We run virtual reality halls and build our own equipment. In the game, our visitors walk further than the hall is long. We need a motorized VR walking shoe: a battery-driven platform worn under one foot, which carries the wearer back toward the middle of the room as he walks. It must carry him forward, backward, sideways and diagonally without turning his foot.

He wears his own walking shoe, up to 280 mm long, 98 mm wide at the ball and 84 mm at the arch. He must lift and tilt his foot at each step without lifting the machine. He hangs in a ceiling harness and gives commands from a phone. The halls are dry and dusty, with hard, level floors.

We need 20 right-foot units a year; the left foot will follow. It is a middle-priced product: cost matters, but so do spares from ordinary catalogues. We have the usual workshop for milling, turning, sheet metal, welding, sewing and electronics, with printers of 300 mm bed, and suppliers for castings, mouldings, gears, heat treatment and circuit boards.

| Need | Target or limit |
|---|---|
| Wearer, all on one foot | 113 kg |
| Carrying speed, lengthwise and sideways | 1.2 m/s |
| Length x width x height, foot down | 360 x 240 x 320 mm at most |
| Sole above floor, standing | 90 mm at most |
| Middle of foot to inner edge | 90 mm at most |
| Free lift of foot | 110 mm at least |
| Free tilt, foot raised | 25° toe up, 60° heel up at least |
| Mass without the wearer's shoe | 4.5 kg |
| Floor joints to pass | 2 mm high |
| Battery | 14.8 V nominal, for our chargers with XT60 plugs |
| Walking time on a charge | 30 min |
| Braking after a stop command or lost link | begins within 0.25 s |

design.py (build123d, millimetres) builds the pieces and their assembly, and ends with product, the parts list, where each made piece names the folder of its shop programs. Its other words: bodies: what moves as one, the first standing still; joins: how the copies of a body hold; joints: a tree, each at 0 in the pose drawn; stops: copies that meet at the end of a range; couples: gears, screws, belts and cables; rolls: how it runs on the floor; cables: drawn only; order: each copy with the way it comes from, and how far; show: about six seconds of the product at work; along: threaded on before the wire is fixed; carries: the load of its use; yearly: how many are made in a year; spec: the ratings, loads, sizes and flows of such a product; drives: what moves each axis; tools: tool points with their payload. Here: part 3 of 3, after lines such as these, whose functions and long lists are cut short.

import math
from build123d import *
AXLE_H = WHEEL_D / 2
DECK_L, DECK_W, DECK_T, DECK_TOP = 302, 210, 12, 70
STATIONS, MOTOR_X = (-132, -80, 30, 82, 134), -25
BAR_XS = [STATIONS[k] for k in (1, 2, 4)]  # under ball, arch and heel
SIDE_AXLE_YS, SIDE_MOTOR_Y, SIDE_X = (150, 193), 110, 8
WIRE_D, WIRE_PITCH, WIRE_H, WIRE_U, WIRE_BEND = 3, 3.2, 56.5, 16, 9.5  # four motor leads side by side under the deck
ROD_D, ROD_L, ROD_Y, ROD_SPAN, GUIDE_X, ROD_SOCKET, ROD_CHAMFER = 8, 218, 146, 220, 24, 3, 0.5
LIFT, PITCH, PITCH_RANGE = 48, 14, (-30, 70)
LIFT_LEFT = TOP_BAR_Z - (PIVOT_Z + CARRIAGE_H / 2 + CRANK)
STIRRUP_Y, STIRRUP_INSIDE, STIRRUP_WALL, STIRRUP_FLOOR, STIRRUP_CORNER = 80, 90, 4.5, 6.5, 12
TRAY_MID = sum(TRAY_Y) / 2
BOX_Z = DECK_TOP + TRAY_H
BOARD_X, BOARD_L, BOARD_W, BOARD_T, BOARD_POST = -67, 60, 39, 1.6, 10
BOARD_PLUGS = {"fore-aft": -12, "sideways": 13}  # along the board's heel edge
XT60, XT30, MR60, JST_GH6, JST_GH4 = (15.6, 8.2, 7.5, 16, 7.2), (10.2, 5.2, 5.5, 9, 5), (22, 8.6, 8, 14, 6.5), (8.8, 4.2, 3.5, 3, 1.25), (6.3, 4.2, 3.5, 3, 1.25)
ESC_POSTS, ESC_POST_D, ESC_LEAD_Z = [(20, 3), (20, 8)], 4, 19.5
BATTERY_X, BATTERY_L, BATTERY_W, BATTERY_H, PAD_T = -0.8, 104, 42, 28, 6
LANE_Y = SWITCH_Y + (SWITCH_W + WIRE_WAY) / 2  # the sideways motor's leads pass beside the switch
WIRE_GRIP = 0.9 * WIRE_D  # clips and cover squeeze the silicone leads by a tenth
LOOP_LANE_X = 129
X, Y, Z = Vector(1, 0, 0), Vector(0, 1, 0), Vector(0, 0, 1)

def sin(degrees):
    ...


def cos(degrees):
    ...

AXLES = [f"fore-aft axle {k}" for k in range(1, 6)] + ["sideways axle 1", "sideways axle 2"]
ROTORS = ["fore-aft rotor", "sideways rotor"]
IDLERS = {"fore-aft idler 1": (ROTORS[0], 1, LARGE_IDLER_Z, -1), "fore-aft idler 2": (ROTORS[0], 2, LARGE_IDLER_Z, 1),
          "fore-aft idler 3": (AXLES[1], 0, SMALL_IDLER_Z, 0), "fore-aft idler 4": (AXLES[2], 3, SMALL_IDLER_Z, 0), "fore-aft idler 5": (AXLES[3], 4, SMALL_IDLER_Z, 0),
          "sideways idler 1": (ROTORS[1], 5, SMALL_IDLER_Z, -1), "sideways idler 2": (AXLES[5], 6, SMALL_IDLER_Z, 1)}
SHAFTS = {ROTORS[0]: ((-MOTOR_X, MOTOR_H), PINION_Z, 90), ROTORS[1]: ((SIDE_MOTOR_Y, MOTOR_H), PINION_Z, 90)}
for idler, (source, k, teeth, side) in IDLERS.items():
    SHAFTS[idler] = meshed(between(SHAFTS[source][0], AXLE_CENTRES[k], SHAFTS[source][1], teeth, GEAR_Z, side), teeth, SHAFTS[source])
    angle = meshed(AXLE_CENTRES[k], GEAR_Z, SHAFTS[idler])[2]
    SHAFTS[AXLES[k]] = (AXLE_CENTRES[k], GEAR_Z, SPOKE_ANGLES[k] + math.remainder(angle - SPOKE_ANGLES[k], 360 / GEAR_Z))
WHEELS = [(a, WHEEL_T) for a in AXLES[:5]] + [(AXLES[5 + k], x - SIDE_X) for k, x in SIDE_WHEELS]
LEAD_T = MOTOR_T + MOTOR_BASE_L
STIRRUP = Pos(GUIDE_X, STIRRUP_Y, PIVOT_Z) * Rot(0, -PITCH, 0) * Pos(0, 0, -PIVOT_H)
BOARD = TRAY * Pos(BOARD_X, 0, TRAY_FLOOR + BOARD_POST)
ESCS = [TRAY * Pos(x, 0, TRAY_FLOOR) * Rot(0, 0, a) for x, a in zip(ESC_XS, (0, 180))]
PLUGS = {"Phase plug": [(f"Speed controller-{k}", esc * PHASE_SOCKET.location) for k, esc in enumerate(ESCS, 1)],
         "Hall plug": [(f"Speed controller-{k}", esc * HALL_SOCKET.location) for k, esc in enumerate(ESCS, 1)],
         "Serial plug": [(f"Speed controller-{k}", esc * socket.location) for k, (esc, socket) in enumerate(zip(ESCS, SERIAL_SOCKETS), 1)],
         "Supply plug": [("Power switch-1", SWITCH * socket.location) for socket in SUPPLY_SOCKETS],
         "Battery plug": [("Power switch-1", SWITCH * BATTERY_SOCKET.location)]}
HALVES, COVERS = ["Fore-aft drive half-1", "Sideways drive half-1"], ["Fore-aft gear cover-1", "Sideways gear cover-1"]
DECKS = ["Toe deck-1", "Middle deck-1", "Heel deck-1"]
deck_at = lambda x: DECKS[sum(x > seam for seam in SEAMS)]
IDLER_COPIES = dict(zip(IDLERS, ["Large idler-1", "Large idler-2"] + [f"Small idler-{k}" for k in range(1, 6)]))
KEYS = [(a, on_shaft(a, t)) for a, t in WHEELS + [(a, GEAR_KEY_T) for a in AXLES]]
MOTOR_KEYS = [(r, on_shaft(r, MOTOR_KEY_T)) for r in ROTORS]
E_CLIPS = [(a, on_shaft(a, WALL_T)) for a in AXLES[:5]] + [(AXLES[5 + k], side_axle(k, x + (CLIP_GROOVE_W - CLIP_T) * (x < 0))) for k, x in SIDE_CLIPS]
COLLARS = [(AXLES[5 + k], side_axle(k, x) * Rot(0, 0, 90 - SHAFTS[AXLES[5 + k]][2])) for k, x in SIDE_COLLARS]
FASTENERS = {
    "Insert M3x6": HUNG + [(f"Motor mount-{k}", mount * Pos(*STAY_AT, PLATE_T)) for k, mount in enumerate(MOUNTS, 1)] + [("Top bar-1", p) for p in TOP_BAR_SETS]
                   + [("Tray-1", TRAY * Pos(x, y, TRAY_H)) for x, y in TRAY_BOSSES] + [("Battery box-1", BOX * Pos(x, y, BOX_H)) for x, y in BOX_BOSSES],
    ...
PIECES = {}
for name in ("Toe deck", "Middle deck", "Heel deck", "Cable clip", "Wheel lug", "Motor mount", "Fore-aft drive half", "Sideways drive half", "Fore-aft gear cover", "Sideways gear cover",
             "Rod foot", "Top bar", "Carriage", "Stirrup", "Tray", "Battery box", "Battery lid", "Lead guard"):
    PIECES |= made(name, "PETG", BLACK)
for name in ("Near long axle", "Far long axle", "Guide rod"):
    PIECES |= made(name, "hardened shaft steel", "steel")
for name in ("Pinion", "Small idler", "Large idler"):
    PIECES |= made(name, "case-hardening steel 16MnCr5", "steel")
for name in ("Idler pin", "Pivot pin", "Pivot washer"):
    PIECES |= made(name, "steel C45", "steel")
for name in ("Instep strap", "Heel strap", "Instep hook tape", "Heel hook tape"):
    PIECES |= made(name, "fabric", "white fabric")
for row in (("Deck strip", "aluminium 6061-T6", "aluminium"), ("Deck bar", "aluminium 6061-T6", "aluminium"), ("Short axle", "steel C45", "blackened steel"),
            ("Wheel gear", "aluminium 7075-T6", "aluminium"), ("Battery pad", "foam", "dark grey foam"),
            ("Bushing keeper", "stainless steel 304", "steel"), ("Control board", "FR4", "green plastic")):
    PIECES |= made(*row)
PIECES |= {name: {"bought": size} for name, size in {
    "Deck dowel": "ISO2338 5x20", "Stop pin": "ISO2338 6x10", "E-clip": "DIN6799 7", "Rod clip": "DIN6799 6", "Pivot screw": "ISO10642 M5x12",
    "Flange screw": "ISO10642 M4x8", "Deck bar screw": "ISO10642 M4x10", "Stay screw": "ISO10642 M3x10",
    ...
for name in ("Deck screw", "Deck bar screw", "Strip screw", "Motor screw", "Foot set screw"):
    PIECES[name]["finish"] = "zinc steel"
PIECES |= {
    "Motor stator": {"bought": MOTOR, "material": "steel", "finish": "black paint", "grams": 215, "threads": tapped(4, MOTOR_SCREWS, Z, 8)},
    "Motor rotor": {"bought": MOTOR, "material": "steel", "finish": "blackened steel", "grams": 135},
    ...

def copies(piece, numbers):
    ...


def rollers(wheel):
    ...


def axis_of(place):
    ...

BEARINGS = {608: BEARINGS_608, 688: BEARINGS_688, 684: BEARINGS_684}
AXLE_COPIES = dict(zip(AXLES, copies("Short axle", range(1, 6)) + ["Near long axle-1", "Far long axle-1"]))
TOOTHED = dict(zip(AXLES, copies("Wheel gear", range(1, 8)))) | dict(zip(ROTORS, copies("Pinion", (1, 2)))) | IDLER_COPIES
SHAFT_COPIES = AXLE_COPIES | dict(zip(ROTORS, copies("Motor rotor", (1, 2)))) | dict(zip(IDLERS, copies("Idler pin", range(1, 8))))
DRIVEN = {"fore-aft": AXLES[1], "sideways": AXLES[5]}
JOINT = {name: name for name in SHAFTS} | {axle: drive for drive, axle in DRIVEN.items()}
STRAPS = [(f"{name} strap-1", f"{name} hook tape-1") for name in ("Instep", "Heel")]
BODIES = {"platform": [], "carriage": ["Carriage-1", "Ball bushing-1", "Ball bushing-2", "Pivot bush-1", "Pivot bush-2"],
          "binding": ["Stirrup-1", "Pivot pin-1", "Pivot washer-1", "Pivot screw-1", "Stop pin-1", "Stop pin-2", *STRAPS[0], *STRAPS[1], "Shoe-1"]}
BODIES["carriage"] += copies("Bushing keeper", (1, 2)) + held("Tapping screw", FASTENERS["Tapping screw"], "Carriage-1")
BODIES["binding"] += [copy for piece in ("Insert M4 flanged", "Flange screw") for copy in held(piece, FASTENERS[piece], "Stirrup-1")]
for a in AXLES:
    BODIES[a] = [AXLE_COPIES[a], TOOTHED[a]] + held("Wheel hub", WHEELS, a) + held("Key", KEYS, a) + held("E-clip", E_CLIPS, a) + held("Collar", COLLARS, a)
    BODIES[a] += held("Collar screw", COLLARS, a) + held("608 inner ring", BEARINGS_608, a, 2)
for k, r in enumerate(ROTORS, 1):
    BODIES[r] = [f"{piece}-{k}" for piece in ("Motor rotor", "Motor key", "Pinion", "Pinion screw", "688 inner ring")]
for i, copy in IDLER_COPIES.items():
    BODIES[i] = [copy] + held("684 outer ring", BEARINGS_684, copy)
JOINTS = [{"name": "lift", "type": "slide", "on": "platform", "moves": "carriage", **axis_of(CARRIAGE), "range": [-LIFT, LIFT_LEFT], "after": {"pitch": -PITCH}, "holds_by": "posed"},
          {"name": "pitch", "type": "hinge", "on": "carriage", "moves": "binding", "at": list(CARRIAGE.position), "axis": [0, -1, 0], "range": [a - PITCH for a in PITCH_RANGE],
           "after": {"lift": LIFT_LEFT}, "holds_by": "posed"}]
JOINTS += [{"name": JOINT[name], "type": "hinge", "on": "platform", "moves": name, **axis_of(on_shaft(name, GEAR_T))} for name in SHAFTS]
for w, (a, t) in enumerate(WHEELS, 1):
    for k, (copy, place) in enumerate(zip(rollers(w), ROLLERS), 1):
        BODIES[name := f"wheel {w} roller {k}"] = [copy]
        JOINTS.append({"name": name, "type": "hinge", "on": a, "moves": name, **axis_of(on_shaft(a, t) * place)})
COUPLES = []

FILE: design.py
for i, (source, k, _, _) in IDLERS.items():
    chain = (AXLES[k], i, source) if AXLES[k] in DRIVEN.values() else (source, i, AXLES[k])
    COUPLES += [{"follows": JOINT[b], "drive": JOINT[a], "ratio": -SHAFTS[a][1] / SHAFTS[b][1], "between": [TOOTHED[b], TOOTHED[a]]} for a, b in zip(chain, chain[1:])]

# Motor, pinion, collar and pivot screws, and the foot bolts in the bars, are locked with medium threadlocker, which no join lists
JOINS = [[f"{piece}-{k}", host, "press"] for piece, table in FASTENERS.items() if piece.startswith("Insert") for k, (host, _) in enumerate(table, 1)]
for size, table in BEARINGS.items():
    for k, (seat, _, shaft) in enumerate(table, 1):
        JOINS += [[f"{size} outer ring-{k}", seat, "press"], [f"{size} inner ring-{k}", SHAFT_COPIES[shaft], "press"]]
JOINS += [[SHAFT_COPIES[i], HALVES[i.startswith("sideways")], "press"] for i in IDLERS]
JOINS += [[f"Deck bar-{k}", deck_at(x), "glue"] for k, x in enumerate(BAR_XS, 1)]
JOINS += [[f"Deck dowel-{k}", DECKS[(k + 1) // 2], "press"] for k in range(1, 5)]
JOINS += [[f"{piece}-{k}", host, "press"] for piece, host in (("Ball bushing", "Carriage-1"), ("Pivot bush", "Carriage-1"), ("Stop pin", "Pivot pin-1")) for k in (1, 2)]
JOINS += [["Battery pad-1", "Battery lid-1", "glue"]]
JOINS += [[strap, other, "sew"] for strap, hooks in STRAPS for other in ("Stirrup-1", hooks)]
# Plugs and fuse are pushed into sprung contacts, which grip them
JOINS += [[f"{piece}-{k}", host, "press"] for piece, table in PLUGS.items() for k, (host, _) in enumerate(table, 1)] + [["Fuse-1", "Power switch-1", "press"]]


# ---------------------------------------------------------------- cables
def lead(d, colour, corners, radius=WIRE_BEND):
    """A cable on the platform along these corners, each rounded."""
    corners = [Vector(p) for p in corners]
    ways = [(b - a).normalized() for a, b in zip(corners, corners[1:])]
    marks = [(corners[0], ways[0])]
    for p, a, b in zip(corners[1:], ways, ways[1:]):
        half = a.get_angle(b) / 2
        cut = radius * sin(half) / cos(half)
        marks += [(p - a * cut, a), (p + (b - a).normalized() * radius * (1 / cos(half) - 1), (a + b).normalized()), (p + b * cut, b)]
    marks.append((corners[-1], ways[-1]))
    return {"d": d, "finish": f"{colour} rubber", "through": [["platform", [round(v, 2) for v in p], [round(v, 3) for v in way]] for p, way in marks]}


def shifted(start, end, x0, x1):
    """Corners of a run along x that moves over between x0 and x1."""
    return [start, (x0, *start[1:]), (x1, *end[1:]), end]


def outlet(piece, k, size, pin=0):
    """Where a lead leaves a plug, so many pitches from its middle."""
    return tuple((PLUGS[piece][k][1] * Pos(pin * size[4], 0, size[3])).position)


def motor_lead_end(drive, k):
    return outlet("Phase plug", drive, MR60, 1 - k if drive else k - 1) if k < 3 else outlet("Hall plug", drive, JST_GH6)


CABLES, NOTCH_Z = [], BOX_Z - WIRE_GRIP / 2
LOOP_XS, CLIMB_XS = (172, 152), (137.5, 129.5)  # corners of the loop round the heel, and of its climb beside the switch
FAN_XS = [(117, 109.5), (115, 108), (112.5, 107), (108, 99.5)]  # where each lead moves over to its pin
for k, colour in enumerate(("yellow", "yellow", "yellow", "black")):  # three phases and the Hall cable
    off, end = WIRE_U + k * WIRE_PITCH, motor_lead_end(0, k)
    x, low = MOTOR_X - off, motor_lead_end(0, 0)[2]
    inside = [(x, end[1], low), end] if k < 3 else shifted((x, end[1], low), end, -37.5, -27.5)
    CABLES.append(lead(WIRE_D, colour, [(x, LEAD_T, WIRE_H), (x, end[1], WIRE_H), *inside]))
    y, lane, turn, end = SIDE_MOTOR_Y + off, TRAY_MID + LANE_Y + (k - 1.5) * WIRE_PITCH, LOOP_LANE_X - (k - 1.5) * WIRE_PITCH, motor_lead_end(1, k)
    outside = [(SIDE_X + LEAD_T, y, WIRE_H), (turn, y, WIRE_H), (turn, lane, WIRE_H), (LOOP_XS[0], lane, WIRE_H), (LOOP_XS[1], lane, NOTCH_Z)]
    CABLES.append(lead(WIRE_D, colour, [*outside, (CLIMB_XS[0], lane, NOTCH_Z), *shifted((CLIMB_XS[1], lane, end[2]), end, *FAN_XS[k])]))
for colour, pin in (("red", 0.5), ("black", -0.5)):
    pack, end = BATTERY_X + BATTERY_L / 2, outlet("Battery plug", 0, XT60, pin)
    CABLES.append(lead(4, colour, shifted((pack, TRAY_MID - 14, end[2] + 12), end, pack + 9, pack + 23), 12))
BOARD_TOP, BOARD_EDGE = BOARD.position.Z + BOARD_T, BOARD_X + BOARD_L / 2
for k, (esc, drive) in enumerate(zip(ESCS, DRIVEN)):
    for colour, (x, y), pin in zip(("red", "black"), ESC_POSTS, (0.5, -0.5)):
        post, end = (esc * Pos(x, y, ESC_LEAD_Z)).position + X * ESC_POST_D / 2, outlet("Supply plug", k, XT30, pin)
        CABLES.append(lead(3.5, colour, shifted(tuple(post), end, end[0] - 15, end[0] - 5), 11))
    CABLES.append(lead(2.5, "grey", shifted(outlet("Serial plug", k, JST_GH4), (BOARD_EDGE, TRAY_MID + BOARD_PLUGS[drive], BOARD_TOP + 2.5), BOARD_EDGE + 17, BOARD_EDGE + 5)))


# ---------------------------------------------------------------- order of assembly
def put(names, way=None, travel=30):
    names = [names] if isinstance(names, str) else names
    return [{"put": names} | ({"from": [round(v, 4) for v in way], "travel": travel} if way is not None else {})] if names else []


def group(name, *steps):
    return [{"group": name, "steps": sum(steps, [])}]


def fasten(host, *pieces):
    """Puts in all of the host's screws or inserts of these kinds, those from one side together."""
    steps = []
    for piece in pieces:
        sides = {}
        for k, (owner, place) in enumerate(FASTENERS[piece], 1):
            if owner == host:
                sides.setdefault(tuple(axis_of(place)["axis"]), []).append(f"{piece}-{k}")
        steps += sum((put(names, way, 30) for way, names in sides.items()), [])
    return steps


def inserts(host):
    return fasten(host, "Insert M3x6", "Insert M3x4", "Insert M4x6", "Insert M4 flanged")


def press_bearings(host):
    return sum((put([f"{size} outer ring-{k}", f"{size} inner ring-{k}"], place.z_axis.direction)
                for size, table in BEARINGS.items() for k, (seat, place, _) in enumerate(table, 1) if seat == host), [])


def fitted(host, way, travel, *more):
    """The host with its inserts and bearings, built aside and then brought in."""
    name = host.lower().replace("-", " ")
    return group(name, put(host), inserts(host), press_bearings(host), *more) + put("@" + name, way, travel)


def lay_key(k, way):
    return [{"put": [f"Key-{k}"], "path": [list(KEYS[k - 1][1].x_axis.direction * 2), list(way * 35)]}]


def clip_on(k):
    return put(f"E-clip-{k}", -E_CLIPS[k - 1][1].x_axis.direction, 12)

def wheel_on(w, way, travel=45):
    return lay_key(w, way) + put([f"Wheel hub-{w}"] + rollers(w), way, travel)


def collar_on(k, travel):
    return put(f"Collar-{k}", -X, travel) + put(f"Collar screw-{k}", COLLARS[k - 1][1].x_axis.direction, 8)


def lug_on(k, way, travel):
    return fitted(f"Wheel lug-{k}", way, travel) + fasten(f"Wheel lug-{k}", "Deck screw")


def plug_in(*pieces):
    """Each plug comes down in front of its socket and is pushed home."""
    return [{"put": [f"{piece}-{k}"], "path": [[9 * v for v in axis_of(place)["axis"]], [0, 0, 40]]} for piece in pieces for k, (_, place) in enumerate(PLUGS[piece], 1)]


def gearbox(n, drive, way, travel):
    """Axles, gears, idlers, motor and cover go onto a drive half."""
    axles, idlers = [k for k, a in enumerate(AXLES, 1) if a.startswith(drive)], [i for i in IDLERS if i.startswith(drive)]
    steps = put(HALVES[n - 1]) + inserts(HALVES[n - 1]) + put([SHAFT_COPIES[i] for i in idlers], way) + press_bearings(HALVES[n - 1])
    steps += put([AXLE_COPIES[AXLES[k - 1]] for k in axles], -way, travel)
    for k in axles:
        steps += lay_key(len(WHEELS) + k, way) + put(f"Wheel gear-{k}", way, travel) + (clip_on(k) if n == 1 else [])
    for i in idlers:
        steps += fitted(IDLER_COPIES[i], way, 30)
    motor = put([f"Motor stator-{n}", f"Motor rotor-{n}"], way, 20) + fasten(f"Motor mount-{n}", "Motor screw")
    motor += put(f"Motor key-{n}", MOTOR_KEYS[n - 1][1].x_axis.direction, 10) + put(f"Pinion-{n}", way) + fasten(ROTORS[n - 1], "Pinion screw")
    return steps + fitted(f"Motor mount-{n}", -way, 45, motor) + fasten(HALVES[n - 1], "Stay screw") + fitted(COVERS[n - 1], way, travel) + fasten(COVERS[n - 1], "Cover screw")


# Each gearbox, with its motor, goes onto the deck as one rigid unit; wheels and lugs follow one at a time, and each lug is screwed at once.
ORDER = put(DECKS[2]) + put(copies("Deck dowel", (3, 4)), -X) + group("middle", put(DECKS[1]), put(copies("Deck dowel", (1, 2)), -X)) + put("@middle", -X) + put(DECKS[0], -X)
ORDER += sum((inserts(d) for d in DECKS), []) + put(copies("Deck bar", (1, 2, 3)), -Z, 15) + fasten("deck", "Deck bar screw")
for k in (1, 2):
    ORDER += fitted(f"Rod foot-{k}", Z, 20, put(f"Guide rod-{k}", Z, 40), put(f"Rod clip-{k}", -X, 25))
ORDER += fasten("rods", "Foot set screw") + fasten("deck", "Foot nut", "Foot bolt") + put("Deck strip-1", Z, 10)
ORDER += group("sideways drive", gearbox(2, "sideways", X, 110)) + put("@sideways drive", -Z, 30)
ORDER += sum((fasten(host, "Deck screw") for host in (HALVES[1], COVERS[1], "Motor mount-2")), [])
ORDER += group("fore-aft drive", gearbox(1, "fore-aft", Y, 45)) + put("@fore-aft drive", -Z, 70)
ORDER += fasten("deck", "Strip screw") + fasten(HALVES[0], "Deck screw") + fasten("Motor mount-1", "Deck screw")
for k in range(1, 6):
    ORDER += wheel_on(k, -Y) + lug_on(k, -Y, 20)
ORDER += wheel_on(10, -X, 210) + lug_on(9, -X, 180) + collar_on(1, 170) + wheel_on(7, -X, 160) + lug_on(7, -X, 130)
ORDER += lug_on(8, -X, 95) + wheel_on(9, -X, 85) + collar_on(2, 50) + lug_on(6, -X, 50) + wheel_on(6, -X) + clip_on(6) + lug_on(11, -X, 20)
# Three lugs slide across the motor leads' ways: the leads hang free until the last lug is on, and are then laid and clipped.
ORDER += lug_on(10, X, 50) + put(copies("Cable clip", (1, 2, 3)), -Z, 10) + fasten("clips", "Tapping screw")
ORDER += wheel_on(8, X, 65) + clip_on(7) + wheel_on(11, X) + clip_on(8)
ORDER += fitted("Tray-1", Z, 30, put(copies("Speed controller", (1, 2)), Z), put(["Power switch-1", "Power button-1"], Z), fasten("Tray-1", "Sunk screw M3x8")) + fasten("deck", "Tray screw")
ORDER += plug_in("Phase plug", "Hall plug", "Supply plug") + put("Control board-1", Z) + fasten("Control board-1", "Tapping screw") + plug_in("Serial plug")
ORDER += fitted("Battery box-1", Z, 30) + fasten("Tray-1", "Button screw M3x10")
ORDER += put("Lead guard-1", X, 30) + fasten("Lead guard-1", "Tapping screw")
ORDER += put("Battery-1", Z, 40) + fitted("Battery lid-1", Z, 10, put("Battery pad-1", -Z, 10)) + fasten("Battery lid-1", "Sunk screw M3x8")
ORDER += group("carriage", put("Carriage-1"), put(copies("Ball bushing", (1, 2)), -Z, 50), put(copies("Bushing keeper", (1, 2)), -Z, 25), fasten("Carriage-1", "Tapping screw"),
               put("Pivot bush-1", -Y), put("Pivot bush-2", Y),
               fitted("Stirrup-1", -Y, 30, group("pivot", put("Pivot pin-1"), put(copies("Stop pin", (1, 2)), Y)), put("@pivot", Y, 10), fasten("Stirrup-1", "Flange screw")),
               put("Pivot washer-1", Y, 15), put("Pivot screw-1", Y, 20)) + put("@carriage", Z, 160)
# The carriage is run down to set the rods' span; it is then raised, and the foot bolts are locked and tightened one by one.
ORDER += fitted("Top bar-1", Z, 30) + fasten("rods", "Bar set screw") + put("Fuse-1", Z) + plug_in("Battery plug") + put("Shoe-1", -STIRRUP.x_axis.direction, 170)
ORDER += [{"put": [name], "in_place": "threaded"} for pair in STRAPS for name in pair]

WEARER_KG, STEP = 113, 250
product = {
    "name": "Motorized VR walking shoe",
    "yearly": 20,
    "pieces": PIECES,
    "bodies": BODIES,
    "joins": JOINS,
    "joints": JOINTS,
    "stops": [{"joint": "lift", "at": -LIFT, "between": ["Stirrup-1", "Middle deck-1"]}, {"joint": "lift", "at": LIFT_LEFT, "between": ["Carriage-1", "Top bar-1"]},
              *[{"joint": "pitch", "at": a - PITCH, "between": ["Stop pin-1", "Carriage-1"]} for a in PITCH_RANGE]],
    "couples": COUPLES,
    # 0.0415 N m/A x 2.25 x 0.9: 20 A rated, 35 A peak; the controllers limit it to 1.2 m/s, 2750 degrees a second, and brake electrically.
    "drives": [{"joint": drive, "by": [f"Motor stator-{k}", f"Motor rotor-{k}"], "rated": 1.7, "peak": 2.9, "speed": 2750, "brake": False} for k, drive in enumerate(DRIVEN, 1)],
    "rolls": {"along": [1, 0, 0], "wheels": [[JOINT[a], *rollers(w)] for w, a in enumerate(AXLES[:5], 1)], "driven_by": "fore-aft"},
    "tools": [{"on": "Middle deck-1", "at": [GUIDE_X, STIRRUP_Y, DECK_TOP], "payload_kg": WEARER_KG}],
    "carries": [{"on": DECKS, "newtons": round(WEARER_KG * 9.81)}],
    # Rail VBAT: 4S pack, 14.8 V, 90 A at most -> its own leads (4 mm2) and XT60 plug -> anti-spark switch with its 40 A fuse. The button cuts both drives.
    #   -> XT30 -> fore-aft controller (2.5 mm2, 15 A) -> MR60, three phases (2 mm2, 35 A peak), and the Hall plug and cable, under the deck, to the fore-aft motor
    #   -> XT30 -> sideways controller (2.5 mm2, 15 A) -> the same plugs and leads, round the heel, to the sideways motor
    #   Charging: the XT60 lies in the open; it is drawn by hand and put on a 16.8 V charger. The pack's own board balances the cells and reads the thermistor.
    # Rail 5 V, limited to 1 A by each controller: its motor's Hall sensors; the fore-aft controller's also feeds board J1 through the serial cable (0.14 mm2).
    # Rail 3.3 V, 0.5 A: the board's fuse and regulator -> radio module and accelerometer. Board J1 and J2 -> a serial cable to each controller.
    # The wearer hangs in a ceiling harness, and stops from the phone in his hand; braking on that command or a lost link is left to firmware
    "cables": CABLES,
    "order": ORDER,
    "show": [{"move": {"pitch": -PITCH}, "seconds": 0.5}, {"move": {"lift": -LIFT}, "seconds": 0.6}, {"move": {"fore-aft": math.degrees(STEP / AXLE_H)}, "seconds": 1.5},
             {"move": {"sideways": 540}, "seconds": 1.2}, {"move": {"lift": 45, "pitch": 40 - PITCH}, "seconds": 0.8},
             {"move": {"pitch": -PITCH - 8, "fore-aft": 0, "sideways": 0}, "seconds": 1.2}, {"move": {"pitch": 0, "lift": 0}, "seconds": 0.7}],
    "spec": {"grams": 4500, "volts": 14.8},
}
